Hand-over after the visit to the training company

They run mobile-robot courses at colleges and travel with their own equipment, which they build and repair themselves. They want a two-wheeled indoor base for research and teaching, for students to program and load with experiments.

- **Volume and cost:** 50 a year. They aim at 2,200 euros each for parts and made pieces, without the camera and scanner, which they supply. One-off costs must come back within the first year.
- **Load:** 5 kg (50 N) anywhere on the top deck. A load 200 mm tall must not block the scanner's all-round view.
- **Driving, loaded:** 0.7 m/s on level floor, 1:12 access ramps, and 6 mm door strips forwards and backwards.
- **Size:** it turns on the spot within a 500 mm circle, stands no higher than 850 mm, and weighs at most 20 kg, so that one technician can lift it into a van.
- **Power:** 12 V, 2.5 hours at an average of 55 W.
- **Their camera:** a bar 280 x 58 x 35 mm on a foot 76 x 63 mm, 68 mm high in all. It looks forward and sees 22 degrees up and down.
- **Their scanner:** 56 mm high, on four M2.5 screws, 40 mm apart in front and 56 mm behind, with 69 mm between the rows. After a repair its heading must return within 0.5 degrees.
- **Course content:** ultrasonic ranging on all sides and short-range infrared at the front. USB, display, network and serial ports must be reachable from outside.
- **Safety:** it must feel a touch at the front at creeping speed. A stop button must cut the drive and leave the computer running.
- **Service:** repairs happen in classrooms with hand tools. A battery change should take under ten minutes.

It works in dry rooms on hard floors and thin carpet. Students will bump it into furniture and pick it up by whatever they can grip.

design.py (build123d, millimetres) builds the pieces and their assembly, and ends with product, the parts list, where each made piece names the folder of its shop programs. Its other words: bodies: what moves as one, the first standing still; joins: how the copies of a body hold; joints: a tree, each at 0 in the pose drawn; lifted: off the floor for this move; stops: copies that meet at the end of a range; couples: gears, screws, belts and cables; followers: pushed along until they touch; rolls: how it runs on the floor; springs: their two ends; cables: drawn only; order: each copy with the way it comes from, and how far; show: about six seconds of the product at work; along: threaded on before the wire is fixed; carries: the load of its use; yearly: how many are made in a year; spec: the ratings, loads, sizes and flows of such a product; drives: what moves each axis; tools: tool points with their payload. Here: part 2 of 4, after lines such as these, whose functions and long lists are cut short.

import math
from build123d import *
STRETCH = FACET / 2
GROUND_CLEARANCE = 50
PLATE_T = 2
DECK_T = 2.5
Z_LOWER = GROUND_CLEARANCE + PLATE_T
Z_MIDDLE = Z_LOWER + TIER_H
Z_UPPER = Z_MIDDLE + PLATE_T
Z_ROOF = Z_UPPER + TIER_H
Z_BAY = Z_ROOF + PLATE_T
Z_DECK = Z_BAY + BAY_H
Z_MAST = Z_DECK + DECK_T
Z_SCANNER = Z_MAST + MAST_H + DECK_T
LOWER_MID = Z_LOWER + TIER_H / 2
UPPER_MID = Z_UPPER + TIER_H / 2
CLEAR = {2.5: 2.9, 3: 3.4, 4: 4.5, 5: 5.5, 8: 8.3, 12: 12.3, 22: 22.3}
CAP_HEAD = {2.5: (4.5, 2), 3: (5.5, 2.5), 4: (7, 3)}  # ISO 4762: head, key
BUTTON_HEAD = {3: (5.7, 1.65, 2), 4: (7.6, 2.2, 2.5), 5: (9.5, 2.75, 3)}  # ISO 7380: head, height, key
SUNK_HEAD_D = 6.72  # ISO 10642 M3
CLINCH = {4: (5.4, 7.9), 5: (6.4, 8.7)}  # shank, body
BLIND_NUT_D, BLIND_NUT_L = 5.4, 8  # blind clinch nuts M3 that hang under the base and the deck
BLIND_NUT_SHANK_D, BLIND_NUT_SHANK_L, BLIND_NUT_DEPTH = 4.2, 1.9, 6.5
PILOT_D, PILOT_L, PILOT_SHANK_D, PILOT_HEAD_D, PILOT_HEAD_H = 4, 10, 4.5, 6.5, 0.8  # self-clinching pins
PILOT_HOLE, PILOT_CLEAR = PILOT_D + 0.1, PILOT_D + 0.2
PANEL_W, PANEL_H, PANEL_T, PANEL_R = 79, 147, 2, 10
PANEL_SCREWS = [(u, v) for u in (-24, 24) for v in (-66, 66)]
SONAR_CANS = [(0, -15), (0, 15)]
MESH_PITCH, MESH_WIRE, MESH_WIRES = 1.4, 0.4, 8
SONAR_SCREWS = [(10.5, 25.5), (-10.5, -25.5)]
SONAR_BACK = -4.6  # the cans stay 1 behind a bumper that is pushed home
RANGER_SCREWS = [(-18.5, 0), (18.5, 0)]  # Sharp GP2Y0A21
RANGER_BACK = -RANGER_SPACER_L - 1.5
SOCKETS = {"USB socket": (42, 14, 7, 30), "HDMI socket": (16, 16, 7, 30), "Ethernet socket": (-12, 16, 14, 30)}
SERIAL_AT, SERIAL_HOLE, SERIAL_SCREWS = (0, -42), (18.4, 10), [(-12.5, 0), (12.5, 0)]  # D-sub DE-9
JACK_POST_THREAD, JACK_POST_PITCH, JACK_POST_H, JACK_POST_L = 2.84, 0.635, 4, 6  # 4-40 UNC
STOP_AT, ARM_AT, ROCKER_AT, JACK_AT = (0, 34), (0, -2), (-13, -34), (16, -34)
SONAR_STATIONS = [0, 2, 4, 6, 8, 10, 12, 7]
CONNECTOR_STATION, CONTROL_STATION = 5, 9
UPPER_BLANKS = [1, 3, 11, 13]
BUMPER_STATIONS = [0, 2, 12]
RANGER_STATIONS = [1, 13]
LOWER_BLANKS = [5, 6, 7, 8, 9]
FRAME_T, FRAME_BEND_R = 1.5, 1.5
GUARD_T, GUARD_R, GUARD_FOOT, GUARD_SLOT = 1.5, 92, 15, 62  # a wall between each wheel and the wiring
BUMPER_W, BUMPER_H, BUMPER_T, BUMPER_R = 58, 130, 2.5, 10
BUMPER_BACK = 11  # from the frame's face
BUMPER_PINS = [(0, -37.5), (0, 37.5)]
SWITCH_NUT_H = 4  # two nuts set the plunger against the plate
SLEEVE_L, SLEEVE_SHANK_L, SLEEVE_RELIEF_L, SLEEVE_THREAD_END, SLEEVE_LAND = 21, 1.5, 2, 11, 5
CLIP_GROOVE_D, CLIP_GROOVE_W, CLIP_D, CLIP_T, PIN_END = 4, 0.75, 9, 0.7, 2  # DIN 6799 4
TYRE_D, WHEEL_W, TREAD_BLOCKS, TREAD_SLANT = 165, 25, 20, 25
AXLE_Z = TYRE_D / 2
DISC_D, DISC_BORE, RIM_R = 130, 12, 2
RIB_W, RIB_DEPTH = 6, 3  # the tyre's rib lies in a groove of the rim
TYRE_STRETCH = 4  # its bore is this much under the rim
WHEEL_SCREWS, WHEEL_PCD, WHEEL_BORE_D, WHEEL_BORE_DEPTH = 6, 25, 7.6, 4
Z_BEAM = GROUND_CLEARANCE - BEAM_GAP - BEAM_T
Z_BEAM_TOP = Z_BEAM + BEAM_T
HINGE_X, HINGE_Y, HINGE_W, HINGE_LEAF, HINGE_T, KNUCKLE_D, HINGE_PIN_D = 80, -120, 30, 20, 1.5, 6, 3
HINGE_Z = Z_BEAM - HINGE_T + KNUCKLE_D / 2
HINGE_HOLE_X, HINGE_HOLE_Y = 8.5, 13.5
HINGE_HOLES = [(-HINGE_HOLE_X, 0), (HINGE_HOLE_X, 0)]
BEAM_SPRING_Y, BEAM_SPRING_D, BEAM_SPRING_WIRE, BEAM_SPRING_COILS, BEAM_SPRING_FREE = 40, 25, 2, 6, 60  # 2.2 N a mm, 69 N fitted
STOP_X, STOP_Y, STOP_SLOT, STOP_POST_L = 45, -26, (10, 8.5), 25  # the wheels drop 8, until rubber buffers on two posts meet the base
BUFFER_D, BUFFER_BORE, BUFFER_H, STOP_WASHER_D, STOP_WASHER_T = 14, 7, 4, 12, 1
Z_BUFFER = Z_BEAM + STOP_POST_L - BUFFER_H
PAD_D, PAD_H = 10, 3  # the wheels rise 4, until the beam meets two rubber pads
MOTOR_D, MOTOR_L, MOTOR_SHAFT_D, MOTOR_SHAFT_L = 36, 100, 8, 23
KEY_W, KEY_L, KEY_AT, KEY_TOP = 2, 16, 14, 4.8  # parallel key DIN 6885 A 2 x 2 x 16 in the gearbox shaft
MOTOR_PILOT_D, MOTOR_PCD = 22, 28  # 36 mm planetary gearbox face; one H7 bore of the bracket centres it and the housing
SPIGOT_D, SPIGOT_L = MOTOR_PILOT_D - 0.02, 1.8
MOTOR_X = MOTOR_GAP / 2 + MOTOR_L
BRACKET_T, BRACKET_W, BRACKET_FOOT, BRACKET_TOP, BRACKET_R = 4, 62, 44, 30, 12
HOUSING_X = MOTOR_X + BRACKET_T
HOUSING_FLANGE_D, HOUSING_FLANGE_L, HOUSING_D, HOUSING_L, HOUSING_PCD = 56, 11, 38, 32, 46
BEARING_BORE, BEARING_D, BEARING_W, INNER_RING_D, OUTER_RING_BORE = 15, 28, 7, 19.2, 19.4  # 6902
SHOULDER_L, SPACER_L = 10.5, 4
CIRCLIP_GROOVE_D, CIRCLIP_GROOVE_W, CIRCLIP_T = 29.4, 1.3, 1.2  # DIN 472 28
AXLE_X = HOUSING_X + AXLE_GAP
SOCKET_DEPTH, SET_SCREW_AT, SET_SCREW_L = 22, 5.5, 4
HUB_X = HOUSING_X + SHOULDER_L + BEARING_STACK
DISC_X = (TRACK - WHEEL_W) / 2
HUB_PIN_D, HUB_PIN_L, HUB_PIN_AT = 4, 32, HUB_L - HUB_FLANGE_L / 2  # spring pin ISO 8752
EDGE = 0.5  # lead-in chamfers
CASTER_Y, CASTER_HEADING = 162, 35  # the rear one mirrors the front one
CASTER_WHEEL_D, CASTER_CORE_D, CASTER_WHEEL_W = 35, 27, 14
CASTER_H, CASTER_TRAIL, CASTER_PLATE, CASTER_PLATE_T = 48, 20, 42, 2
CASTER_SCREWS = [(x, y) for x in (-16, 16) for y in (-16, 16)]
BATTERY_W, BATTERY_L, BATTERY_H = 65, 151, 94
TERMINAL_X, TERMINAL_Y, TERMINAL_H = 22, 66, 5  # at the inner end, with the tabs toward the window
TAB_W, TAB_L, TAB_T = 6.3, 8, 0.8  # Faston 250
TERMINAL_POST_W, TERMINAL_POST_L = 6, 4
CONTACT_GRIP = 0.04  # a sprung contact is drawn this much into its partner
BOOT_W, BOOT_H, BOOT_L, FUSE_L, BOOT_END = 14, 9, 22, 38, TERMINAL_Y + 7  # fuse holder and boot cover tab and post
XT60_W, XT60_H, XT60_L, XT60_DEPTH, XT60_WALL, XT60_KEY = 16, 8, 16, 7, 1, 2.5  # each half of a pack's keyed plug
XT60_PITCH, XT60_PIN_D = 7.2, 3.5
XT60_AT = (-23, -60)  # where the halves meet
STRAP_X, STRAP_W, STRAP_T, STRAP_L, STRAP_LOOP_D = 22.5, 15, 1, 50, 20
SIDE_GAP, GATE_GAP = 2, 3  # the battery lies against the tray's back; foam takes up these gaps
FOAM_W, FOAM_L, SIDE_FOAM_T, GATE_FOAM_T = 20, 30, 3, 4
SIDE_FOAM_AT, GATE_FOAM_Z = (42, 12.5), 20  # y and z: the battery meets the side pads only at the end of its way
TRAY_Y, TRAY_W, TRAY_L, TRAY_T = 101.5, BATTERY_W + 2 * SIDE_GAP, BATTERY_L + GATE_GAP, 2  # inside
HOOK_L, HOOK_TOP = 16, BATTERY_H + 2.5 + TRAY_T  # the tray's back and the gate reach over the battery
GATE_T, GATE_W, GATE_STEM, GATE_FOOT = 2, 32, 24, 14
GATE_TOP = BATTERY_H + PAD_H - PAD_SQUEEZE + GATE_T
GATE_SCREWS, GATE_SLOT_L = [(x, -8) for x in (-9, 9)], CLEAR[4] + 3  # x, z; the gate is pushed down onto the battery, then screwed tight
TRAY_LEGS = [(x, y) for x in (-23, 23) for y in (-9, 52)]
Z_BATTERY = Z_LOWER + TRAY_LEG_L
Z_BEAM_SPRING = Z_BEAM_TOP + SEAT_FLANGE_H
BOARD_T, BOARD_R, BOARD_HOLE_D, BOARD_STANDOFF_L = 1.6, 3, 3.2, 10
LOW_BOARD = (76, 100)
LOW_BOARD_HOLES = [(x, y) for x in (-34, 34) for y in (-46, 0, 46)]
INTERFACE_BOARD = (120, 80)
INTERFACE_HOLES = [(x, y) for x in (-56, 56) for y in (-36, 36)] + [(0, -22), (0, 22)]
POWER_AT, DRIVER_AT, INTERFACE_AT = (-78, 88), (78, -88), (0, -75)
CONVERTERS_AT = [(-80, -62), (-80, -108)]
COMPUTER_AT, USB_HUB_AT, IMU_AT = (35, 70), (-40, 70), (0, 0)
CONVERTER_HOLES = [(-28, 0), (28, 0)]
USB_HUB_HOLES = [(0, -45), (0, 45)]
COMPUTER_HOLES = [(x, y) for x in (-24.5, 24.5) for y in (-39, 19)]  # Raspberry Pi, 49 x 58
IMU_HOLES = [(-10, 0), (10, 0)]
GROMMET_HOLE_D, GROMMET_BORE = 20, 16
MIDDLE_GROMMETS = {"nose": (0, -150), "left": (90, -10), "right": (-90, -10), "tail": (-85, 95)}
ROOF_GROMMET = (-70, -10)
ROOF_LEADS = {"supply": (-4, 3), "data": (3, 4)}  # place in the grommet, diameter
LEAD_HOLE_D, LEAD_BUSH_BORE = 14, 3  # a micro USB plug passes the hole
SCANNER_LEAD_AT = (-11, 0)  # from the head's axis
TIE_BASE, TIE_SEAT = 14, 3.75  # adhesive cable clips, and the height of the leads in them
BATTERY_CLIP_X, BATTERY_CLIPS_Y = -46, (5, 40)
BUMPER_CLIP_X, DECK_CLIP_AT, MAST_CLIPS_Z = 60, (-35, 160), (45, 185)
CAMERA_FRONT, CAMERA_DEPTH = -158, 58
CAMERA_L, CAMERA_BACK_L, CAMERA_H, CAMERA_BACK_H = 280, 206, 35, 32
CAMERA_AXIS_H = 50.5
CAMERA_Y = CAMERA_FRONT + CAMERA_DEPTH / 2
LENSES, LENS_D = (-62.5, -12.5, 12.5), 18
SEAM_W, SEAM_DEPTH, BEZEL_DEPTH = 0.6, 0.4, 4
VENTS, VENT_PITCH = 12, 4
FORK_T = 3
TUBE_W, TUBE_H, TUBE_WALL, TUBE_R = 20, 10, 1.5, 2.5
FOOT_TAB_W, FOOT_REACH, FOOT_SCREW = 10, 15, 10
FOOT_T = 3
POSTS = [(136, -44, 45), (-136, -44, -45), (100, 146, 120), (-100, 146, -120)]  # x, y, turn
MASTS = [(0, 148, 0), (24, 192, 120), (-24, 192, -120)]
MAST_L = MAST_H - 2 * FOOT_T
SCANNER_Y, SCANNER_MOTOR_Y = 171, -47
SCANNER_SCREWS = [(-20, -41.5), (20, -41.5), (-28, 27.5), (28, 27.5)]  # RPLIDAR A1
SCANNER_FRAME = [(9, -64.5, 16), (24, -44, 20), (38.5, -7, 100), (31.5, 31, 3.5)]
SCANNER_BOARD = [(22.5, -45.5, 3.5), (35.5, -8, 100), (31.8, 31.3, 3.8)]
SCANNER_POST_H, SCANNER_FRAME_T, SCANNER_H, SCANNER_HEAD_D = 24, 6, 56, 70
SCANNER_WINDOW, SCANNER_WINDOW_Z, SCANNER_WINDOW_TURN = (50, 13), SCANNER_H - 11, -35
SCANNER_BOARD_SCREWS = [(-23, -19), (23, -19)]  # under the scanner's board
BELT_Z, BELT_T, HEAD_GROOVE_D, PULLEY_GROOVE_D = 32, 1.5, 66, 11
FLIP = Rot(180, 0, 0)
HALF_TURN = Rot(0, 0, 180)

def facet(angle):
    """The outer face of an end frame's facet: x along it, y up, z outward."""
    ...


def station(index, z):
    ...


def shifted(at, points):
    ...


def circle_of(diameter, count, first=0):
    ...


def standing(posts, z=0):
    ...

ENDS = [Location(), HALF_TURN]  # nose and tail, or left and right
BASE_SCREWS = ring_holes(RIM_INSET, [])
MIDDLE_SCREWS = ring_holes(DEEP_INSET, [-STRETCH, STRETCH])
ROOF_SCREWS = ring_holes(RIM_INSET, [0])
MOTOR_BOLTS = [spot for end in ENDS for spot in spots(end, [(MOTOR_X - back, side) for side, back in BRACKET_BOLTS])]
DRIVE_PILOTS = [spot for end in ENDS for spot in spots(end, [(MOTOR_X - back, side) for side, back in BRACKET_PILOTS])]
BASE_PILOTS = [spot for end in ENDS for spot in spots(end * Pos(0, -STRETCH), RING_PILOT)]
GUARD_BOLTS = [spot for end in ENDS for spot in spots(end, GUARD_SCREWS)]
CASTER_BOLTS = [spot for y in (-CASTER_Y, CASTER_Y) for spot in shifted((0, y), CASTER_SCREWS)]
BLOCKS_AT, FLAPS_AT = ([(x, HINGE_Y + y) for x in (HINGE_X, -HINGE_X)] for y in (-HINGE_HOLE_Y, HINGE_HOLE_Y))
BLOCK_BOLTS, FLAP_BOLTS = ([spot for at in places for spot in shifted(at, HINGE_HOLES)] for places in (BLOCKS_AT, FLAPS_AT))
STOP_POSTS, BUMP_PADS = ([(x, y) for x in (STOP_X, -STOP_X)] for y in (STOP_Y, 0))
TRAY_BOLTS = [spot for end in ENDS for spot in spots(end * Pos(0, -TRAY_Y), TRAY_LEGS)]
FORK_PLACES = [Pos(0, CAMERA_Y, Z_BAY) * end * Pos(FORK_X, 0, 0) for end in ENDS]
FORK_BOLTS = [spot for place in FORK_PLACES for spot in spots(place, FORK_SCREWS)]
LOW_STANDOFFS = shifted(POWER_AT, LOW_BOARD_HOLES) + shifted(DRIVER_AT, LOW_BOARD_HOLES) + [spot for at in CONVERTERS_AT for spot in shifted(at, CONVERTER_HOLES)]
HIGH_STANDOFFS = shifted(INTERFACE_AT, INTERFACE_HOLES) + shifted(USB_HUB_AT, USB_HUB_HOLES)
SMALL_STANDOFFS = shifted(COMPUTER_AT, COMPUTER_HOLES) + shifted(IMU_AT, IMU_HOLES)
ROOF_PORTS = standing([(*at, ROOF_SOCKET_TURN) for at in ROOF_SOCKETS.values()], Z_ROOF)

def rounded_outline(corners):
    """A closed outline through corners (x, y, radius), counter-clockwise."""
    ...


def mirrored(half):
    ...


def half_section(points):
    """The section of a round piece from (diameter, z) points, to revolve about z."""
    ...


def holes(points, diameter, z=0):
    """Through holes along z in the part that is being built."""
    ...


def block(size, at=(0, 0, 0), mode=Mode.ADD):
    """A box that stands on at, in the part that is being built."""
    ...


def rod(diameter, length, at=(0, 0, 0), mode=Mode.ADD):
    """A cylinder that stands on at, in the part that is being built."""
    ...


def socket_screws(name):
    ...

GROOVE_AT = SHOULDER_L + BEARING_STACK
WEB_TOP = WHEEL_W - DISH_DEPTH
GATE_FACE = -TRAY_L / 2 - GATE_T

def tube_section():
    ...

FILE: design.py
def make_mast_tube():
    with BuildPart() as tube:
        extrude(tube_section(), MAST_L)
    return tube.part


def tube_foot(screw_hole):
    """The hole under the tube vents the weld, and takes a pilot pin."""
    with BuildPart() as foot:
        extrude(rounded_outline(mirrored([(TUBE_W / 2, -TUBE_H / 2, TUBE_R), (TUBE_W / 2, TUBE_H / 2, TUBE_R), (FOOT_TAB_W / 2, TUBE_H / 2, 1), (FOOT_TAB_W / 2, FOOT_REACH, 4)])), FOOT_T)
        holes([(0, 0)], PILOT_HOLE)
        holes([(0, FOOT_SCREW)], screw_hole)
    return foot.part


def make_post_foot():
    return tube_foot(3)  # M3


def make_mast_foot():
    return tube_foot(CLEAR[3])


def circuit_board(size, screws):
    with BuildPart() as board:
        with BuildSketch():
            RectangleRounded(*size, BOARD_R)
        extrude(amount=BOARD_T)
        holes(screws, BOARD_HOLE_D)
    return board.part


def make_power_board():
    return circuit_board(LOW_BOARD, LOW_BOARD_HOLES)


def make_driver_board():
    return circuit_board(LOW_BOARD, LOW_BOARD_HOLES)


def make_interface_board():
    return circuit_board(INTERFACE_BOARD, INTERFACE_HOLES)


# ---------------------------------------------------------------- bought units

def make_gearmotor():
    """Gearbox, motor and encoder cap lie behind the face at z = 0; the plug is on top of the cap."""
    with BuildPart() as motor:
        revolve(half_section([(0, -MOTOR_L), (MOTOR_D - 2, -MOTOR_L), (MOTOR_D, 1 - MOTOR_L), (MOTOR_D, -90), (MOTOR_D - 1, -90), (MOTOR_D - 1, -33), (MOTOR_D, -33),
                              (MOTOR_D, 0), (SPIGOT_D, 0), (SPIGOT_D, 2), (MOTOR_SHAFT_D + 0.05, 2), (MOTOR_SHAFT_D + 0.05, -12), (0, -12)]), Axis.Z)
        block((16, 6, 8), (0, MOTOR_D / 2, 1.5 - MOTOR_L))
        for x, y in circle_of(MOTOR_PCD, 4):
            rod(3, 7, (x, y, -7), Mode.SUBTRACT)
    return motor.part


def make_shaft_key():
    """The origin is the gearmotor's."""
    with BuildPart() as key:
        with BuildSketch(Plane.XZ.offset(-KEY_TOP)):
            with Locations((0, KEY_AT)):
                SlotOverall(KEY_L, KEY_W, rotation=90)
        extrude(amount=KEY_W)
    return key.part


def make_gearmotor_shaft():
    with BuildPart() as shaft:
        rod(MOTOR_SHAFT_D - 0.02, MOTOR_SHAFT_L + 11.9, (0, 0, -11.9))
        chamfer(shaft.faces().sort_by(Axis.Z)[-1].edges(), EDGE)
        add(make_shaft_key(), mode=Mode.SUBTRACT)
    return shaft.part


def make_tyre():
    rim, tread, near, far = DISC_D / 2, TYRE_D / 2, (WHEEL_W - RIB_W) / 2, (WHEEL_W + RIB_W) / 2
    bore = rim - TYRE_STRETCH / 2
    section = rounded_outline([(rim, 0, 0), (tread, 0, 7), (tread, WHEEL_W, 7), (rim, WHEEL_W, 0), (bore, WHEEL_W - 2, 0), (bore, far, 0),
                               (bore - RIB_DEPTH, far, 0), (bore - RIB_DEPTH, near, 0), (bore, near, 0), (bore, 2, 0)])
    with BuildPart() as tyre:
        revolve(Plane.XZ * section, Axis.Z)
        for z, first, slant in ((0, 0, TREAD_SLANT), (WHEEL_W, 180 / TREAD_BLOCKS, -TREAD_SLANT)):
            with Locations((0, 0, z)):
                Torus(rim + 6, 0.6, mode=Mode.SUBTRACT)  # ring on the sidewall
                with PolarLocations(tread, TREAD_BLOCKS, first):
                    Box(6, 7, WHEEL_W - 4, rotation=(slant, 0, 0), mode=Mode.SUBTRACT)
    return tyre.part


def make_circlip():
    with BuildPart() as clip:
        rod(CIRCLIP_GROOVE_D, CIRCLIP_T)
        rod(24.4, CIRCLIP_T, mode=Mode.SUBTRACT)
        block((5, BEARING_D / 2, CIRCLIP_T), (0, BEARING_D / 2, 0), Mode.SUBTRACT)
    return clip.part


def make_caster_plate():
    """The origin of all the caster's parts but the wheel is on the swivel axis, level with the wheel's underside."""
    with BuildPart() as plate:
        with BuildSketch(Plane.XY.offset(CASTER_H)):
            RectangleRounded(CASTER_PLATE, CASTER_PLATE, 4)
        extrude(amount=-CASTER_PLATE_T)
        rod(30, 3.95, (0, 0, CASTER_H - 5.95))
        revolve(half_section([(0, CASTER_H - 6), (8.1, CASTER_H - 6), (8.1, CASTER_H - 3), (14.1, CASTER_H - 3), (14.1, CASTER_H - 0.9), (0, CASTER_H - 0.9)]), Axis.Z, mode=Mode.SUBTRACT)
        holes(CASTER_SCREWS, CLEAR[4])
    return plate.part


def make_caster_fork():
    axle, crown, width = CASTER_WHEEL_D / 2, CASTER_H - 8, CASTER_WHEEL_W + 1
    leg = rounded_outline([(-11, crown, 0), (CASTER_TRAIL - 2, axle - 6, 4), (CASTER_TRAIL + 6, axle - 4, 4), (CASTER_TRAIL - 4, crown, 0)])
    with BuildPart() as fork:
        extrude(Plane.XZ * leg, width / 2 + 2, both=True)
        block((80, width, crown), mode=Mode.SUBTRACT)
        revolve(half_section([(0, crown), (34, crown), (34, crown + 2), (8, crown + 2), (8, crown + 5.1), (14, crown + 5.1), (14, crown + 7), (0, crown + 7)]), Axis.Z)
        with Locations((CASTER_TRAIL, 0, axle)):
            Cylinder(2.45, width + 7, rotation=(90, 0, 0))
    return fork.part


def make_caster_tread():
    with BuildPart() as tread:
        Cylinder(CASTER_WHEEL_D / 2, CASTER_WHEEL_W)
        fillet(tread.edges().filter_by(GeomType.CIRCLE), 2)
        Hole(CASTER_CORE_D / 2)
    return tread.part


def make_caster_core():
    with BuildPart() as core:
        Cylinder(CASTER_CORE_D / 2, CASTER_WHEEL_W)
        for z in (-CASTER_WHEEL_W / 2, CASTER_WHEEL_W / 2 - 2):
            rod(CASTER_CORE_D - 4, 2, (0, 0, z), Mode.SUBTRACT)
        Cylinder(5, CASTER_WHEEL_W + 0.8)
        Hole(2.5)
    return core.part


def hinge_leaf(side, knuckles):
    """One leaf of a butt hinge whose pin lies along x. knuckles: middle and length of each."""
    radius = KNUCKLE_D / 2
    with BuildPart() as leaf:
        block((HINGE_W, HINGE_LEAF - radius - 0.4, HINGE_T), (0, side * (HINGE_LEAF + radius + 0.4) / 2, radius - HINGE_T))
        for x, length in knuckles:
            block((length, KNUCKLE_D, HINGE_T), (x, side * radius, radius - HINGE_T))
            with Locations((x, 0, 0)):
                Cylinder(radius, length, rotation=(0, 90, 0))
        holes(shifted((0, side * HINGE_HOLE_Y), HINGE_HOLES), CLEAR[4])
    return leaf.part


def make_hinge_leaf():
    with BuildPart() as leaf:
        add(hinge_leaf(-1, [(side * 3 / 8 * HINGE_W, HINGE_W / 4) for side in (-1, 1)]))
        Cylinder(HINGE_PIN_D / 2 - 0.04, HINGE_W, rotation=(0, 90, 0))
    return leaf.part


def make_hinge_flap():
    with BuildPart() as flap:
        add(hinge_leaf(1, [(0, HINGE_W / 2 - 0.2)]))
        Cylinder(HINGE_PIN_D / 2, HINGE_W, rotation=(0, 90, 0), mode=Mode.SUBTRACT)
    return flap.part


def battery_tab(x, mode, grip=0):
    block((TAB_W - grip, TAB_L, TAB_T - grip), (x, TERMINAL_Y - TAB_L / 2, BATTERY_H + TERMINAL_H - TAB_T + grip / 2), mode)


def make_battery():
    with BuildPart() as battery:
        block((BATTERY_W, BATTERY_L, BATTERY_H))
        fillet(battery.edges(), 2)
        for x in (-TERMINAL_X, TERMINAL_X):
            block((TERMINAL_POST_W, TERMINAL_POST_L, TERMINAL_H), (x, TERMINAL_Y, BATTERY_H))
            battery_tab(x, Mode.ADD)
    return battery.part


def tab_cover(x, length):
    """An insulated receptacle that is pushed onto a tab, with a hood over the post. The origin is the battery's."""
    hood = BOOT_END - TERMINAL_Y + TERMINAL_POST_L / 2 + 0.5
    with BuildPart() as cover:
        block((BOOT_W, length, BOOT_H), (x, BOOT_END - length / 2, BATTERY_H))
        fillet(cover.edges().filter_by(Axis.Y), 1.5)
        block((TERMINAL_POST_W + 1, hood, TERMINAL_H + 0.5), (x, BOOT_END - hood / 2, BATTERY_H), Mode.SUBTRACT)
        battery_tab(x, Mode.SUBTRACT, CONTACT_GRIP)
    return cover.part


def make_battery_fuse():
    return tab_cover(-TERMINAL_X, FUSE_L)


def make_terminal_boot():
    return tab_cover(TERMINAL_X, BOOT_L)


def xt60_section(inset):
    """Two cut corners key it. It lies on y = 0."""
    with BuildSketch() as section:
        with Locations((0, XT60_H / 2)):
            Rectangle(XT60_W - 2 * inset, XT60_H - 2 * inset)
        chamfer(section.vertices().group_by(Axis.X)[-1], XT60_KEY - inset / 2)
    return section.sketch


def make_battery_socket():
    """The pack's half of an XT60 pair, with sunk contacts; z points to the plug."""
    with BuildPart() as socket:
        extrude(xt60_section(0), XT60_DEPTH - XT60_L)
        extrude(xt60_section(XT60_WALL), XT60_DEPTH)
        for x in (-XT60_PITCH / 2, XT60_PITCH / 2):
            rod(XT60_PIN_D, XT60_DEPTH, (x, XT60_H / 2, 0), Mode.SUBTRACT)
    return socket.part


def make_battery_plug():
    with BuildPart() as plug:
        extrude(xt60_section(0), XT60_L)
        extrude(xt60_section(XT60_WALL - 0.1), XT60_DEPTH, mode=Mode.SUBTRACT)
        for x in (-XT60_PITCH / 2, XT60_PITCH / 2):
            rod(XT60_PIN_D + CONTACT_GRIP, XT60_DEPTH - 1, (x, XT60_H / 2, 1))
    return plug.part


def make_rubber_pad():
    with BuildPart() as pad:
        rod(PAD_D, PAD_H, (0, 0, -PAD_H))
    return pad.part


def make_foam(thickness):
    with BuildPart() as foam:
        block((FOAM_W, FOAM_L, thickness))
    return foam.part


def make_battery_strap():
    """It is stuck to the battery's top, and ends in a loop for a finger beside the gate."""
    loop = (-(BATTERY_L + STRAP_LOOP_D) / 2 - STRAP_T, BATTERY_H + STRAP_T - STRAP_LOOP_D / 2)
    with BuildPart() as strap:
        with BuildSketch(Plane.YZ.offset(STRAP_X)):
            with Locations((loop[0], BATTERY_H)):
                Rectangle(STRAP_L + STRAP_LOOP_D / 2, STRAP_T, align=Align.MIN)
            with Locations(loop):
                Circle(STRAP_LOOP_D / 2)
                Circle(STRAP_LOOP_D / 2 - STRAP_T, mode=Mode.SUBTRACT)
        extrude(amount=STRAP_W / 2, both=True)
    return strap.part


def make_sonar_board():
    with BuildPart() as board:
        block((27, 57, BOARD_T), (0, 0, SONAR_BACK))
        for u, v in SONAR_SCREWS:
            rod(5, -SONAR_BACK, (u, v, SONAR_BACK))
        block((6, 12, 7), (8, 0, SONAR_BACK - 7))  # plug
        block((4, 9, 1.5), (-4, 15, SONAR_BACK - 1.5))
        block((4, 9, 1.5), (-4, -12, SONAR_BACK - 1.5))
        holes(SONAR_SCREWS, 2.7)
    return board.part


def make_sonar_can():
    with BuildPart() as can:
        rod(16, 12.5)
        fillet(can.faces().sort_by(Axis.Z)[-1].edges(), 0.6)
        rod(13, 0.6, (0, 0, 11.9), Mode.SUBTRACT)
        with BuildSketch(Plane.XY.offset(11.9)):  # wire mesh
            Circle(6.2)
            with GridLocations(0, MESH_PITCH, 1, MESH_WIRES):
                Rectangle(14, MESH_WIRE, mode=Mode.SUBTRACT)
            with GridLocations(MESH_PITCH, 0, MESH_WIRES, 1):
                Rectangle(MESH_WIRE, 14, mode=Mode.SUBTRACT)
        extrude(amount=-1, mode=Mode.SUBTRACT)
    return can.part


def make_ranger():
    with BuildPart() as ranger:
        with BuildSketch(Plane.XY.offset(RANGER_BACK)):
            SlotOverall(44.5, 7.5)
        extrude(amount=1.5)
        block((29.5, 13, 6.3), (0, 0, RANGER_BACK))
        block((29.5, 8.4, 11.5), (0, 0, RANGER_BACK))
        block((10, 6, 4), (0, -9.5, RANGER_BACK))  # plug
        for u, width in ((-10.25, 7.5), (5.8, 16.3)):  # hoods
            block((width, 7.5, 13.5), (u, 0, RANGER_BACK))
            block((width - 1.2, 6.3, 2), (u, 0, RANGER_BACK + 11.5), Mode.SUBTRACT)
        with Locations((-10.25, 0, RANGER_BACK + 10), (9.45, 0, RANGER_BACK + 10)):
            Sphere(3)
        holes(RANGER_SCREWS, 3.2)
    return ranger.part


def make_bumper_switch():
    with BuildPart() as switch:
        block((16, 28, 14), (0, 0, -SWITCH_NUT_H - 14))
        rod(8, PANEL_T + 2 * SWITCH_NUT_H, (0, 0, -SWITCH_NUT_H))
        rod(4.1, 16, (0, 0, -10), Mode.SUBTRACT)
        for v in (-1, 1):
            block((5, 0.6, 4.8), (10.5, v, -SWITCH_NUT_H - 11.4))
    return switch.part


def make_switch_plunger():
    with BuildPart() as plunger:
        rod(4, BUMPER_BACK + 5, (0, 0, -5))
        fillet(plunger.faces().sort_by(Axis.Z)[-1].edges(), 1)
    return plunger.part


def make_socket(name):
    """A panel-mount extension socket; its ears are tapped M3."""
    _, width, height, pitch = SOCKETS[name]
    with BuildPart() as socket:
        with BuildSketch():
            RectangleRounded(pitch + 8, height + 4, 3)
        extrude(amount=-7)
        block((width + 2, height + 3, 24), (0, 0, -24))
        block((width - 0.6, height - 0.6, PANEL_T))
        block((width - 2, height - 2, 10), (0, 0, PANEL_T - 10), Mode.SUBTRACT)
        block((width - 4, 1.5, 8), (0, 0.8, PANEL_T - 10))
        holes(socket_screws(name), 3)
    return socket.part


def make_serial_socket():
    """A DE-9 plug with its hood; the flange lies behind the panel and the shell stands 6 above the flange."""
    def shell(width, height):
        lean = height / 2 * math.tan(math.radians(10))
        return rounded_outline(mirrored([(width / 2 - lean, -height / 2, 2.5), (width / 2 + lean, height / 2, 2.5)]))

    with BuildPart() as socket:
        with BuildSketch():
            RectangleRounded(30.8, 12.5, 1)
        extrude(amount=-7)
        block((20, 12.5, 24), (0, 0, -24))
        extrude(shell(17, 9.2), 6)
        extrude(shell(16.2, 8.4), 6, mode=Mode.SUBTRACT)
        for v, count in ((1.42, 5), (-1.42, 4)):
            with Locations((0, v, 0)):
                with GridLocations(2.77, 0, count, 1):
                    rod(1, 5)
        holes(SERIAL_SCREWS, JACK_POST_THREAD)
    return socket.part


def make_jack_post():
    with BuildPart() as post:
        add(make_nut(JACK_POST_THREAD, 4.75, JACK_POST_H))
        rod(JACK_POST_THREAD, JACK_POST_L + 0.5, (0, 0, -JACK_POST_L))
    return post.part

def make_wifi_adapter():
    """A USB-A stick, in the coordinates of its socket."""
    with BuildPart() as stick:
        block((16, 8, 26), (0, 0, PANEL_T + 1))
        fillet(stick.edges(), 2)
        block((12, 4.5, 11), (0, 0, PANEL_T - 10))
        block((10 - CONTACT_GRIP, 1.5 - CONTACT_GRIP, 8), (0, 0.8, PANEL_T - 10), Mode.SUBTRACT)
    return stick.part


def make_cable_clip():
    """The leads run along y."""
    with BuildPart() as clip:
        block((TIE_BASE, TIE_BASE, 1.5))
        block((11, 6, 2 * TIE_SEAT))
        block((8.6, 6, 2 * TIE_SEAT - 3), (0, 0, 1.5), Mode.SUBTRACT)
    return clip.part


def make_stop_button():
    with BuildPart() as button:
        revolve(half_section([(0, -32), (20, -32), (20, -14), (22, -14), (22, 0), (27, 0), (27, 6), (18, 6), (18, 13), (32, 13), (32, 21), (0, 21)]), Axis.Z)
        fillet(button.faces().sort_by(Axis.Z)[-1].edges(), 5)
    return button.part


def make_arm_button():
    with BuildPart() as button:
        revolve(half_section([(0, -20), (10, -20), (10, -12), (12, -12), (12, 0), (15, 0), (15, 2), (9, 2), (9, 4.5), (0, 4.5)]), Axis.Z)
    return button.part


def make_main_switch():
    with BuildPart() as switch:
        block((21, 15, 2))
        block((19, 12.7, 11), (0, 0, -11))
        for u in (-3.5, 3.5):
            block((0.8, 4.8, 6.1), (u, 0, -17.1))
        extrude(Plane.XZ * rounded_outline([(-8, 2, 0), (8, 2, 0), (8, 5, 0), (-8, 3, 0)]), 5, both=True)
    return switch.part


def make_charge_socket():
    with BuildPart() as jack:
        revolve(half_section([(0, -13), (6.5, -13), (6.5, -8), (8, -8), (8, 0), (10, 0), (10, 2), (5.7, 2), (5.7, -7), (2, -7), (2, 0), (0, 0)]), Axis.Z)
    return jack.part


def make_converter():
    with BuildPart() as converter:
        with BuildSketch():
            SlotOverall(66, 12)
        extrude(amount=2.5)
        block((46, 32, 15))
        with Locations((0, 0, 15)):
            with GridLocations(0, 5, 1, 7):
                Box(46, 1.5, 8)
        holes(CONVERTER_HOLES, CLEAR[3])
    return converter.part


def make_computer():
    with BuildPart() as computer:
        with BuildSketch():
            RectangleRounded(56, 85, BOARD_R)
        extrude(amount=BOARD_T)
        for size, at in (((14, 17, 16), (-19, 36)), ((14, 17, 16), (-1, 36)), ((16, 21, 13.5), (17.8, 34)),  # USB and Ethernet
                         ((12, 15, 6), (23.5, -10.5)), ((6, 8, 3), (26, -32)), ((5, 51, 8.5), (-24.5, -10)), ((14, 14, 1.5), (0, -12))):  # HDMI, supply, header, processor
            block(size, (*at, BOARD_T))
        holes(COMPUTER_HOLES, 2.75)
    return computer.part


def make_usb_hub():
    with BuildPart() as hub:
        block((30, 80, 18))
        fillet(hub.edges().filter_by(Axis.Z), 3)
        with BuildSketch():
            SlotOverall(100, 12, rotation=90)
        extrude(amount=2.5)
        for y in (-27, -9, 9, 27):
            block((5, 12.5, 2), (0, y, 16), Mode.SUBTRACT)
        holes(USB_HUB_HOLES, CLEAR[3])
    return hub.part


def make_inertial_sensor():
    with BuildPart() as sensor:
        block((26, 20, BOARD_T))
        block((4, 4, 1), (0, 3, BOARD_T))
        block((12, 5, 7), (0, -7, BOARD_T))
        holes(IMU_HOLES, 2.7)
    return sensor.part


def make_grommet(hole=GROMMET_HOLE_D, bore=GROMMET_BORE, wall=PLATE_T):
    """A push-in grommet: a flange on top, a barb with a lead-in below."""
    lip, barb, lip_t = hole + 4, hole + 1.4, 1.5
    with BuildPart() as grommet:
        revolve(half_section([(bore, -lip_t), (hole - 0.5, -lip_t), (barb, 0), (hole, 0), (hole, wall), (lip, wall), (lip, wall + lip_t), (bore, wall + lip_t)]), Axis.Z)
    return grommet.part


def make_roof_grommet():
    """It grips the camera's two leads."""
    with BuildPart() as grommet:
        add(make_grommet())
        rod(GROMMET_BORE, PLATE_T + 2, (0, 0, -1))
        for x, diameter in ROOF_LEADS.values():
            holes([(x, 0)], diameter)
    return grommet.part


def make_lead_bush():
    """It is slit, and closes round the scanner's lead once the plug is through."""
    return make_grommet(LEAD_HOLE_D, LEAD_BUSH_BORE, DECK_T)


def seam(plane, width, height, radius):
    """Cuts the joint line of two mouldings round the part that is being built."""
    with BuildSketch(plane) as line:
        Rectangle(width + 2, height + 2)
        RectangleRounded(width - 2 * SEAM_DEPTH, height - 2 * SEAM_DEPTH, radius - SEAM_DEPTH, mode=Mode.SUBTRACT)
    extrude(line.sketch, SEAM_W / 2, both=True, mode=Mode.SUBTRACT)


def make_camera_bar():
    """The origin is the middle of the front face."""
    with BuildPart() as bar:
        with BuildSketch(Plane.XZ):
            RectangleRounded(CAMERA_L, CAMERA_H, 8)
        with BuildSketch(Plane.XZ.offset(-CAMERA_DEPTH)):
            RectangleRounded(CAMERA_BACK_L, CAMERA_BACK_H, 8)
        loft(ruled=True)
        fillet(bar.faces().sort_by(Axis.Y)[0].edges(), 1.2)
        taper = BEZEL_DEPTH / CAMERA_DEPTH
        seam(Plane.XZ.offset(-BEZEL_DEPTH), CAMERA_L - taper * (CAMERA_L - CAMERA_BACK_L), CAMERA_H - taper * (CAMERA_H - CAMERA_BACK_H), 8)
        for side in (-1, 1):  # sunk end panels with their vents
            end = Plane((side * (CAMERA_L + CAMERA_BACK_L) / 4, CAMERA_DEPTH / 2, 0), x_dir=(0, 0, 1), z_dir=(side * CAMERA_DEPTH, (CAMERA_L - CAMERA_BACK_L) / 2, 0))
            with BuildSketch(end):
                RectangleRounded(22, (VENTS + 1) * VENT_PITCH, 3)
            extrude(amount=-1, mode=Mode.SUBTRACT)
            with BuildSketch(end):
                with GridLocations(0, VENT_PITCH, 1, VENTS):
                    Rectangle(17, VENT_PITCH / 2)
            extrude(amount=-3, mode=Mode.SUBTRACT)
        for x in LENSES:
            rod(LENS_D + 1, 3, Pos(x, 0, 0) * Rot(-90, 0, 0), Mode.SUBTRACT)
        rod(2.5, 1, Pos(-36, 0, 0) * Rot(-90, 0, 0), Mode.SUBTRACT)  # lamp
        with Locations((-108, 8, -CAMERA_H / 2), (108, 8, -CAMERA_H / 2)):  # microphone grilles
            with GridLocations(4, 0, 9, 1):
                Box(2, 10, 2, mode=Mode.SUBTRACT)
    return bar.part


def make_camera_lens():
    with BuildPart() as lens:
        revolve(half_section([(0, 0), (LENS_D + 1, 0), (LENS_D + 1, 2), (LENS_D - 2, 2), (8, 0.8), (6, 1.6), (0, 2)]), Axis.Z)
    return lens.part


CAMERA_FOOT_H = 27


def make_camera_foot():
    with BuildPart() as foot:
        for z, width, depth, radius in ((0, 69, 56, 10), (11, 76, 63, 12), (13, 76, 63, 12), (CAMERA_FOOT_H, 16, 12, 4)):
            with BuildSketch(Plane.XY.offset(z)):
                RectangleRounded(width, depth, radius)
        loft(ruled=True)
        seam(Plane.XY.offset(12), 76, 63, 12)
    return foot.part


def make_camera_neck():
    with BuildPart() as neck:
        with BuildSketch():
            RectangleRounded(12, 8, 2)
        extrude(amount=CAMERA_AXIS_H - CAMERA_FOOT_H - (CAMERA_H + CAMERA_BACK_H) / 4 - 0.1)
    return neck.part


def make_scanner_frame():
    """The scanner's parts stand on the plate's top, under the head's axis."""
    top = SCANNER_POST_H + SCANNER_FRAME_T
    with BuildPart() as frame:
        with BuildSketch(Plane.XY.offset(SCANNER_POST_H)):
            add(rounded_outline(mirrored(SCANNER_FRAME)))
            Circle(SCANNER_HEAD_D / 2)
        extrude(amount=SCANNER_FRAME_T)
        fillet(frame.faces().sort_by(Axis.Z)[-1].edges(), 1.5)
        rod(48, SCANNER_POST_H - 16.6, (0, 0, 16.6))  # bearing and power coupling
        rod(20.1, 10, (0, 0, top - 10), Mode.SUBTRACT)
        holes([(0, SCANNER_MOTOR_Y)], 4)
        with Locations(*[(x, y, top) for x, y in SCANNER_SCREWS]):
            CounterBoreHole(1.35, 2.5, 2.5)
    return frame.part


def make_scanner_board():
    with BuildPart() as board:
        with BuildSketch(Plane.XY.offset(15)):
            add(rounded_outline(mirrored(SCANNER_BOARD)))
            with Locations((0, SCANNER_MOTOR_Y)):
                Circle(17, mode=Mode.SUBTRACT)
        extrude(amount=BOARD_T)
        block((10, 10, 8), (SCANNER_LEAD_AT[0], SCANNER_LEAD_AT[1] - 19, 7))  # micro USB socket
        block((7, 5, 2), (SCANNER_LEAD_AT[0], SCANNER_LEAD_AT[1] - 14, 10), Mode.SUBTRACT)
        holes(SCANNER_SCREWS, 5.5)
        for x, y in SCANNER_BOARD_SCREWS:
            rod(3.5, 1, (x, y, 14))
            rod(1.5, 0.6, (x, y, 14), Mode.SUBTRACT)
    return board.part


def make_scanner_motor():
    with BuildPart() as motor:
        revolve(half_section([(0, 2), (30, 2), (30, 4), (32, 4), (32, 6.5), (31, 6.5), (31, 7.5), (32, 7.5), (32, SCANNER_POST_H), (2.05, SCANNER_POST_H), (2.05, 14), (0, 14)]), Axis.Z)
        with PolarLocations(16, 4):  # crimps that hold the end cap
            block((2, 3, 5), (0, 0, 4.5), Mode.SUBTRACT)
        with PolarLocations(16, 2, 35):  # vents in the can
            block((3, 8, 3), (0, 0, SCANNER_POST_H - 5), Mode.SUBTRACT)
    return motor.part


def make_scanner_pulley():
    low, high = BELT_Z - BELT_T / 2, BELT_Z + BELT_T / 2
    with BuildPart() as pulley:
        revolve(half_section([(0, 14.1), (2, 14.1), (2, low - 0.8), (14, low - 0.8), (14, low), (PULLEY_GROOVE_D, low), (PULLEY_GROOVE_D, high), (14, high), (14, high + 0.8), (0, high + 0.8)]), Axis.Z)
    return pulley.part


def make_scanner_head():
    top, low, high = SCANNER_POST_H + SCANNER_FRAME_T, BELT_Z - BELT_T / 2, BELT_Z + BELT_T / 2
    with BuildPart() as head:
        revolve(half_section([(0, top - 9.9), (20, top - 9.9), (20, top + 0.4), (SCANNER_HEAD_D - 1, top + 0.4), (SCANNER_HEAD_D - 1, low), (HEAD_GROOVE_D, low),
                              (HEAD_GROOVE_D, high), (SCANNER_HEAD_D, high), (SCANNER_HEAD_D - 1, SCANNER_H), (0, SCANNER_H)]), Axis.Z)
        fillet(head.faces().sort_by(Axis.Z)[-1].edges(), 1.5)
        with Locations((0, 0, high + 2)):
            Torus(SCANNER_HEAD_D / 2, SEAM_DEPTH, mode=Mode.SUBTRACT)  # the cover's seam
        window = Plane(Rot(0, 0, SCANNER_WINDOW_TURN) * Pos(0, 23, SCANNER_WINDOW_Z) * Rot(-90, 0, 0))
        with BuildSketch(window):
            SlotOverall(*SCANNER_WINDOW)
        extrude(amount=SCANNER_HEAD_D / 2, mode=Mode.SUBTRACT)
        for x, diameter in ((-14, 8), (14, 11)):  # laser and lens
            rod(diameter, 3, window.location * Pos(x, 0, -3), Mode.SUBTRACT)
    return head.part


def make_scanner_belt():
    def band(grow):
        big, small = HEAD_GROOVE_D / 2 + grow, PULLEY_GROOVE_D / 2 + grow
        lean = math.asin((big - small) / SCANNER_MOTOR_Y)
        x, y = math.cos(lean), math.sin(lean)
        with BuildSketch(Plane.XY.offset(BELT_Z)) as outline:
            with BuildLine():
                ThreePointArc((big * x, big * y), (0, big), (-big * x, big * y))
                ThreePointArc((small * x, SCANNER_MOTOR_Y + small * y), (0, SCANNER_MOTOR_Y - small), (-small * x, SCANNER_MOTOR_Y + small * y))
                for side in (-x, x):
                    Line((big * side, big * y), (small * side, SCANNER_MOTOR_Y + small * y))
            make_face()
        return outline.sketch

    with BuildPart() as belt:
        extrude(band(BELT_T), BELT_T / 2 - 0.1, both=True)
        extrude(band(0), BELT_T, both=True, mode=Mode.SUBTRACT)
    return belt.part


# ---------------------------------------------------------------- standard parts

def hex_socket(key, top, depth):
    with BuildSketch(Plane.XY.offset(top)) as socket:
        RegularPolygon(key / 2, 6, major_radius=False)
    extrude(socket.sketch, -depth, mode=Mode.SUBTRACT)


def shank(d, length):
    return [(0, -length), (0.77 * d, -length), (d, 0.12 * d - length)]


def make_cap_screw(d, length):
    head, key = CAP_HEAD[d]
    with BuildPart() as screw:
        revolve(half_section(shank(d, length) + [(d, 0), (head, 0), (head, 0.9 * d), (head - 0.2 * d, d), (0, d)]), Axis.Z)
        hex_socket(key, d, 0.55 * d)
    return screw.part


def make_button_screw(d, length):
    head, height, key = BUTTON_HEAD[d]
    with BuildPart() as screw:
        revolve(half_section(shank(d, length) + [(d, 0), (head, 0), (head, 0.15 * height), (0.9 * head, 0.4 * height), (0.42 * head, height), (0, height)]), Axis.Z)
        hex_socket(key, height, 0.6 * height)
    return screw.part


def make_sunk_screw(length):
    with BuildPart() as screw:
        revolve(half_section(shank(3, length) + [(3, (3 - SUNK_HEAD_D) / 2), (SUNK_HEAD_D, 0), (0, 0)]), Axis.Z)
        hex_socket(2, 0, 1.2)
    return screw.part


def make_set_screw(length):
    with BuildPart() as screw:
        revolve(half_section(shank(4, length) + [(4, 0), (0, 0)]), Axis.Z)
        hex_socket(2, 0, 1.5)
    return screw.part


def make_hub_pin():
    """A slotted spring pin, drawn a little into its holes."""
    outer, half = HUB_PIN_D + CONTACT_GRIP, HUB_PIN_L / 2
    with BuildPart() as pin:
        revolve(half_section([(2.4, -half), (3.6, -half), (outer, 0.75 - half), (outer, half - 0.75), (3.6, half), (2.4, half)]), Axis.Z)
        block((0.3, HUB_PIN_D, HUB_PIN_L), (0, HUB_PIN_D / 2, -half), Mode.SUBTRACT)
    return pin.part


def make_pilot_pin():
    """Its head lies under the plate, and its knurl bites into the hole."""
    with BuildPart() as pin:
        revolve(half_section([(0, -PILOT_HEAD_H), (PILOT_HEAD_D, -PILOT_HEAD_H), (PILOT_HEAD_D, 0), (PILOT_SHANK_D + 0.04, 0), (PILOT_SHANK_D + 0.04, PLATE_T - 0.1),
                              (PILOT_D, PLATE_T - 0.1), (PILOT_D, PILOT_L - 2), (PILOT_D - 1.1, PILOT_L), (0, PILOT_L)]), Axis.Z)
    return pin.part


def make_nut(d, across_flats, height):
    with BuildPart() as nut:
        with BuildSketch():
            RegularPolygon(across_flats / 2, 6, major_radius=False)
            Circle(d / 2, mode=Mode.SUBTRACT)
        extrude(amount=height)
    return nut.part


def make_clinch_nut(d):
    neck, body = CLINCH[d]
    with BuildPart() as nut:
        revolve(half_section([(d, -0.9), (neck, -0.9), (neck, 0), (body, 0), (body, 2), (d, 2)]), Axis.Z)
    return nut.part


def make_e_clip():
    with BuildPart() as clip:
        rod(CLIP_D, CLIP_T)
        Hole(CLIP_GROOVE_D / 2)
        block((CLIP_D, 0.8 * CLIP_GROOVE_D, CLIP_T), (CLIP_D / 2, 0, 0), Mode.SUBTRACT)
    return clip.part


def make_blind_nut():
    """Its screw draws the shoulder against the plate's underside."""
    with BuildPart() as nut:
        revolve(half_section([(0, -BLIND_NUT_L), (BLIND_NUT_D, -BLIND_NUT_L), (BLIND_NUT_D, 0), (BLIND_NUT_SHANK_D + 0.04, 0), (BLIND_NUT_SHANK_D + 0.04, BLIND_NUT_SHANK_L),
                              (3, BLIND_NUT_SHANK_L), (3, -BLIND_NUT_DEPTH), (0, -BLIND_NUT_DEPTH)]), Axis.Z)
        chamfer(nut.faces().sort_by(Axis.Z)[0].edges(), EDGE)
    return nut.part


def make_tube(outer, bore, length):
    with BuildPart() as tube:
        rod(outer, length)
        Hole(bore / 2)
    return tube.part


# ---------------------------------------------------------------- where every copy stands

def at_height(points, z, turn=Location()):
    return [Pos(x, y, z) * turn for x, y in points]


def on_each(places, points=((0, 0),), z=0, turn=Location()):
    return [place * local for place in places for local in at_height(points, z, turn)]


def upper(indices):
    return [station(index, UPPER_MID) for index in indices]


def lower(indices):
    return [station(index, LOWER_MID) for index in indices]


def radial(places, radius, z):
    """Screws and pins that point at the axle from its own +y."""
    return on_each(places, [(0, radius)], z, Rot(-90, 0, 0))


LOWER_RING = [12, 13, 0, 1, 2, 5, 6, 7, 8, 9]  # nose frame, tail frame
UPPER_ENDS, UPPER_SIDES = LOWER_RING, [3, 4, 10, 11]
SONARS, RANGERS, BUMPERS = upper(SONAR_STATIONS), lower(RANGER_STATIONS), lower(BUMPER_STATIONS)
CONNECTORS, CONTROLS = upper([CONNECTOR_STATION, CONTROL_STATION])
SWITCHES = [place * turn for place, turn in zip(BUMPERS, (Location(), HALF_TURN, Location()))]  # the terminals point away from the wheels
SERIAL = CONNECTORS * Pos(*SERIAL_AT)
HINGES = [Pos(x, HINGE_Y, HINGE_Z) * Rot(0, 180, 0) for x in (HINGE_X, -HINGE_X)]
DRIVES = [end * Pos(0, 0, AXLE_Z) * Plane.YZ.location for end in ENDS]
CASTERS = [Pos(0, y, 0) for y in (-CASTER_Y, CASTER_Y)]
SWIVELS = [CASTERS[0] * Rot(0, 0, CASTER_HEADING), CASTERS[1] * Rot(0, 0, 90)]
CASTER_WHEELS = [swivel * Pos(CASTER_TRAIL, 0, CASTER_WHEEL_D / 2) * Rot(-90, 0, 0) for swivel in SWIVELS]
TRAYS = [end * Pos(0, -TRAY_Y, Z_BATTERY) for end in ENDS]
PACKS = [tray * Pos(0, GATE_GAP / 2) for tray in TRAYS]
GATE_PLACES = [tray * Pos(x, GATE_FACE, z) * Rot(90, 0, 0) for tray in TRAYS for x, z in GATE_SCREWS]
XT60_PLACES = [pack * Pos(*XT60_AT, BATTERY_H) * Rot(90, 0, 0) for pack in PACKS]
MAST_BACK = MASTS[0][1] + TUBE_H / 2
CAMERA = Pos(0, CAMERA_FRONT, Z_BAY + CAMERA_AXIS_H)
SCANNER = Pos(0, SCANNER_Y, Z_SCANNER)
Z_LOW_BOARDS, Z_HIGH_BOARDS = GROUND_CLEARANCE + BOARD_STANDOFF_L, Z_MIDDLE + BOARD_STANDOFF_L
BEARINGS_AT = [HOUSING_X + SHOULDER_L, HOUSING_X + SHOULDER_L + BEARING_W + SPACER_L]

PLACES = {
    "Base plate": [Pos(0, 0, GROUND_CLEARANCE)],
    "Middle plate": [Pos(0, 0, Z_MIDDLE)],
    "Roof plate": [Pos(0, 0, Z_ROOF)],
    "Deck": [Pos(0, 0, Z_DECK)],
    "Scanner plate": [SCANNER * Pos(0, 0, -DECK_T)],
    "Lower end frame": [end * Pos(0, -STRETCH, LOWER_MID) for end in ENDS],
    "Upper end frame": [end * Pos(0, -STRETCH, UPPER_MID) for end in ENDS],
    "Arch wall": [end * Pos(0, 0, LOWER_MID) * facet(90) for end in ENDS],
    "Side frame": [end * Pos(0, 0, UPPER_MID) * facet(90) for end in ENDS],
    "Base nut": at_height(BASE_SCREWS, GROUND_CLEARANCE),
    "Base screw": at_height(BASE_SCREWS, Z_LOWER + FRAME_T),
    "Pilot pin": at_height(BASE_PILOTS, GROUND_CLEARANCE),
    "Wheel guard": [end * Pos(0, 0, Z_LOWER) for end in ENDS],
    "Guard nut": at_height(GUARD_BOLTS, GROUND_CLEARANCE, FLIP),
    "Guard screw": at_height(GUARD_BOLTS, Z_LOWER + GUARD_T),
    "Middle nut": at_height(MIDDLE_SCREWS, Z_MIDDLE - FRAME_T, FLIP),
    "Middle screw": at_height(MIDDLE_SCREWS, Z_UPPER + FRAME_T),
    "Roof nut": at_height(ROOF_SCREWS, Z_ROOF - FRAME_T, FLIP),
    "Roof screw": at_height(ROOF_SCREWS, Z_BAY),
    "Lower panel nut": on_each(lower(LOWER_RING), PANEL_SCREWS, -FRAME_T, FLIP),
    "Upper panel nut": on_each(upper(UPPER_ENDS + UPPER_SIDES), PANEL_SCREWS, -FRAME_T, FLIP),
    "Panel screw": on_each(lower(LOWER_RING) + upper(UPPER_ENDS + UPPER_SIDES), PANEL_SCREWS, PANEL_T),
    "Blank panel": upper(UPPER_BLANKS) + lower(LOWER_BLANKS),

    "Sonar panel": SONARS,
    "Sonar board": SONARS,
    "Sonar can": on_each(SONARS, SONAR_CANS, SONAR_BACK + BOARD_T),
    "Sonar screw": on_each(SONARS, SONAR_SCREWS, PANEL_T),
    "Sonar nut": on_each(SONARS, SONAR_SCREWS, SONAR_BACK, FLIP),
    "Ranger panel": RANGERS,
    "Ranger": RANGERS,
    "Ranger spacer": on_each(RANGERS, RANGER_SCREWS, 0, FLIP),
    "Ranger screw": on_each(RANGERS, RANGER_SCREWS, PANEL_T),
    "Ranger nut": on_each(RANGERS, RANGER_SCREWS, RANGER_BACK, FLIP),
    "Bumper panel": BUMPERS,
    "Bumper sleeve": on_each(BUMPERS, BUMPER_PINS, PANEL_T),
    "Sleeve nut": on_each(BUMPERS, BUMPER_PINS, 0, FLIP),
    "Bumper pin": on_each(BUMPERS, BUMPER_PINS, PANEL_T - SLEEVE_L),
    "Pin clip": on_each(BUMPERS, BUMPER_PINS, PANEL_T - SLEEVE_L - CLIP_T),
    "Bumper spring": on_each(BUMPERS, BUMPER_PINS, PANEL_T - SLEEVE_L + SLEEVE_LAND),
    "Bumper plate": on_each(BUMPERS, z=BUMPER_BACK),
    "Bumper screw": on_each(BUMPERS, BUMPER_PINS, BUMPER_BACK + BUMPER_T),
    "Bumper switch": SWITCHES,
    "Switch plunger": BUMPERS,
    "Switch nut": on_each(BUMPERS, z=PANEL_T) + on_each(BUMPERS, turn=FLIP),
    "Connector panel": [CONNECTORS],
    **{name: [CONNECTORS * Pos(0, v)] + (ROOF_PORTS if name == "USB socket" else []) for name, (v, *_) in SOCKETS.items()},
    "Serial socket": [SERIAL],
    "Jack post": on_each([SERIAL], SERIAL_SCREWS, PANEL_T),
    "Wi-Fi adapter": ROOF_PORTS[1:],
    "Socket screw": on_each([CONNECTORS], [(u, v) for name, (v, *_) in SOCKETS.items() for u, _ in socket_screws(name)], PANEL_T) + on_each(ROOF_PORTS, socket_screws("USB socket"), PLATE_T),
    "Control panel": [CONTROLS],
    "Stop button": on_each([CONTROLS], [STOP_AT], PANEL_T),
    "Stop button nut": on_each([CONTROLS], [STOP_AT], 0, FLIP),
    "Arm button": on_each([CONTROLS], [ARM_AT], PANEL_T),
    "Arm button nut": on_each([CONTROLS], [ARM_AT], 0, FLIP),
    "Main switch": on_each([CONTROLS], [ROCKER_AT], PANEL_T),
    "Charge socket": on_each([CONTROLS], [JACK_AT], PANEL_T),
    "Charge socket nut": on_each([CONTROLS], [JACK_AT], 0, FLIP),

    "Axle beam": [Pos(0, 0, Z_BEAM)],
    "Beam pin": at_height(DRIVE_PILOTS, Z_BEAM),
    "Motor bracket": on_each(DRIVES, z=MOTOR_X),
    "Bracket nut": at_height(MOTOR_BOLTS, Z_BEAM_TOP + BRACKET_T),
    "Bracket screw": at_height(MOTOR_BOLTS, Z_BEAM, FLIP),
    "Gearmotor": on_each(DRIVES, z=MOTOR_X),
    "Gearmotor shaft": on_each(DRIVES, z=MOTOR_X),
    "Shaft key": on_each(DRIVES, z=MOTOR_X),
    "Motor screw": on_each(DRIVES, circle_of(MOTOR_PCD, 4), HOUSING_X),
    "Bearing housing": on_each(DRIVES, z=HOUSING_X),
    "Housing screw": on_each(DRIVES, circle_of(HOUSING_PCD, 4, 45), MOTOR_X, FLIP),
    "Bearing outer ring": [drive * Pos(0, 0, x) for drive in DRIVES for x in BEARINGS_AT],
    "Bearing inner ring": [drive * Pos(0, 0, x) for drive in DRIVES for x in BEARINGS_AT],
    "Bearing spacer": on_each(DRIVES, z=BEARINGS_AT[0] + BEARING_W),
    "Inner spacer": on_each(DRIVES, z=BEARINGS_AT[0] + BEARING_W),
    "Circlip": on_each(DRIVES, z=HOUSING_X + GROOVE_AT),
    "Axle": on_each(DRIVES, z=AXLE_X),
    "Axle set screw": radial(DRIVES, KEY_TOP + SET_SCREW_L, AXLE_X + SET_SCREW_AT),
    "Hub": on_each(DRIVES, z=HUB_X),
    "Hub pin": radial(DRIVES, 0, HUB_X + HUB_PIN_AT),
    "Wheel disc": on_each(DRIVES, z=DISC_X),
    "Tyre": on_each(DRIVES, z=DISC_X),
    "Wheel screw": on_each(DRIVES, circle_of(WHEEL_PCD, WHEEL_SCREWS), DISC_X + WEB_TOP - WHEEL_BORE_DEPTH),
    "Caster plate": CASTERS,
    "Caster fork": SWIVELS,
    "Caster core": CASTER_WHEELS,
    "Caster tread": CASTER_WHEELS,
    "Caster shim": on_each(CASTERS, z=CASTER_H),
    "Caster screw": at_height(CASTER_BOLTS, CASTER_H - CASTER_PLATE_T, FLIP),
    "Caster nut": at_height(CASTER_BOLTS, Z_LOWER),
    "Hinge leaf": HINGES,
    "Hinge flap": HINGES,
    "Hinge nut": at_height(FLAP_BOLTS, Z_BEAM_TOP),
    "Hinge screw": at_height(FLAP_BOLTS, Z_BEAM - HINGE_T, FLIP),
    "Hinge block": at_height(BLOCKS_AT, Z_BEAM),
    "Block nut": at_height(BLOCK_BOLTS, Z_LOWER),
    "Block screw": at_height(BLOCK_BOLTS, Z_BEAM - HINGE_T, FLIP),
    "Beam spring": [Pos(0, BEAM_SPRING_Y, Z_BEAM_SPRING)],
    "Spring seat": [Pos(0, BEAM_SPRING_Y, Z_BEAM_TOP), Pos(0, BEAM_SPRING_Y, Z_BATTERY - TRAY_T) * FLIP],
    "Stop post": at_height(STOP_POSTS, Z_BEAM),
    "Stop buffer": at_height(STOP_POSTS, Z_BUFFER),
    "Stop washer": at_height(STOP_POSTS, Z_BEAM + STOP_POST_L),
    "Stop screw": at_height(STOP_POSTS, Z_BEAM + STOP_POST_L + STOP_WASHER_T),
    "Bump pad": at_height(BUMP_PADS, GROUND_CLEARANCE),

    "Battery tray": TRAYS,
    "Tray leg": on_each(TRAYS, TRAY_LEGS, 0, FLIP),
    "Tray screw": at_height(TRAY_BOLTS, GROUND_CLEARANCE, FLIP),
    "Side foam": [tray * Pos(side * TRAY_W / 2, *SIDE_FOAM_AT) * Rot(0, -90 * side, 0) for tray in TRAYS for side in (-1, 1)],
    "Battery": PACKS,
    "Battery strap": PACKS,
    "Battery fuse": PACKS,
    "Terminal boot": PACKS,
    "Battery socket": XT60_PLACES,
    "Battery plug": XT60_PLACES,
    "Battery gate": TRAYS,
    "Gate pad": on_each(TRAYS, [(0, GATE_FACE + HOOK_L - PAD_D / 2)], GATE_TOP - GATE_T),
    "Gate foam": on_each(TRAYS, [(0, -TRAY_L / 2)], GATE_FOAM_Z, Rot(-90, 0, 0)),
    "Gate nut": on_each(GATE_PLACES, z=-GATE_T - TRAY_T, turn=FLIP),
    "Gate screw": GATE_PLACES,
    "Power board": at_height([POWER_AT], Z_LOW_BOARDS),
    "Driver board": at_height([DRIVER_AT], Z_LOW_BOARDS),
    "Logic converter": at_height(CONVERTERS_AT[:1], Z_LOW_BOARDS),
    "Camera converter": at_height(CONVERTERS_AT[1:], Z_LOW_BOARDS),
    "Low standoff": at_height(LOW_STANDOFFS, GROUND_CLEARANCE),
    "Low board screw": at_height(LOW_STANDOFFS[:-4], Z_LOW_BOARDS + BOARD_T) + at_height(LOW_STANDOFFS[-4:], Z_LOW_BOARDS + 2.5),
    "Interface board": at_height([INTERFACE_AT], Z_HIGH_BOARDS),
    "USB hub": at_height([USB_HUB_AT], Z_HIGH_BOARDS),
    "Computer": at_height([COMPUTER_AT], Z_HIGH_BOARDS),
    "Inertial sensor": at_height([IMU_AT], Z_HIGH_BOARDS),
    "High standoff": at_height(HIGH_STANDOFFS, Z_MIDDLE),
    "High board screw": at_height(HIGH_STANDOFFS[:-2], Z_HIGH_BOARDS + BOARD_T) + at_height(HIGH_STANDOFFS[-2:], Z_HIGH_BOARDS + 2.5),

    "Computer standoff": at_height(SMALL_STANDOFFS, Z_MIDDLE),
    "Computer screw": at_height(SMALL_STANDOFFS, Z_HIGH_BOARDS + BOARD_T),
    "Middle grommet": at_height(MIDDLE_GROMMETS.values(), Z_MIDDLE),
    "Roof grommet": at_height([ROOF_GROMMET], Z_ROOF),
    "Cable clip": on_each(TRAYS, [(BATTERY_CLIP_X, y) for y in BATTERY_CLIPS_Y], Z_MIDDLE - Z_BATTERY, FLIP)
    + at_height([(side * BUMPER_CLIP_X, MIDDLE_GROMMETS["nose"][1]) for side in (-1, 1)], Z_MIDDLE, Rot(180, 0, 90))
    + at_height([DECK_CLIP_AT], Z_MAST, Rot(0, 0, 90)) + [Pos(0, MAST_BACK, Z_MAST + z) * Rot(-90, 0, 0) for z in MAST_CLIPS_Z],

    "Camera fork": FORK_PLACES,
    "Fork nut": at_height(FORK_BOLTS, Z_ROOF, FLIP),
    "Fork screw": at_height(FORK_BOLTS, Z_BAY + FORK_T),
    "Camera bar": [CAMERA],
    "Camera lens": [CAMERA * Pos(x, 3, 0) * Rot(90, 0, 0) for x in LENSES],
    "Camera foot": [Pos(0, CAMERA_Y, Z_BAY)],
    "Camera neck": [Pos(0, CAMERA_Y, Z_BAY + CAMERA_FOOT_H)],
    "Deck post": standing(POSTS, Z_BAY + FOOT_T),
    "Mast tube": standing(MASTS, Z_MAST + FOOT_T),
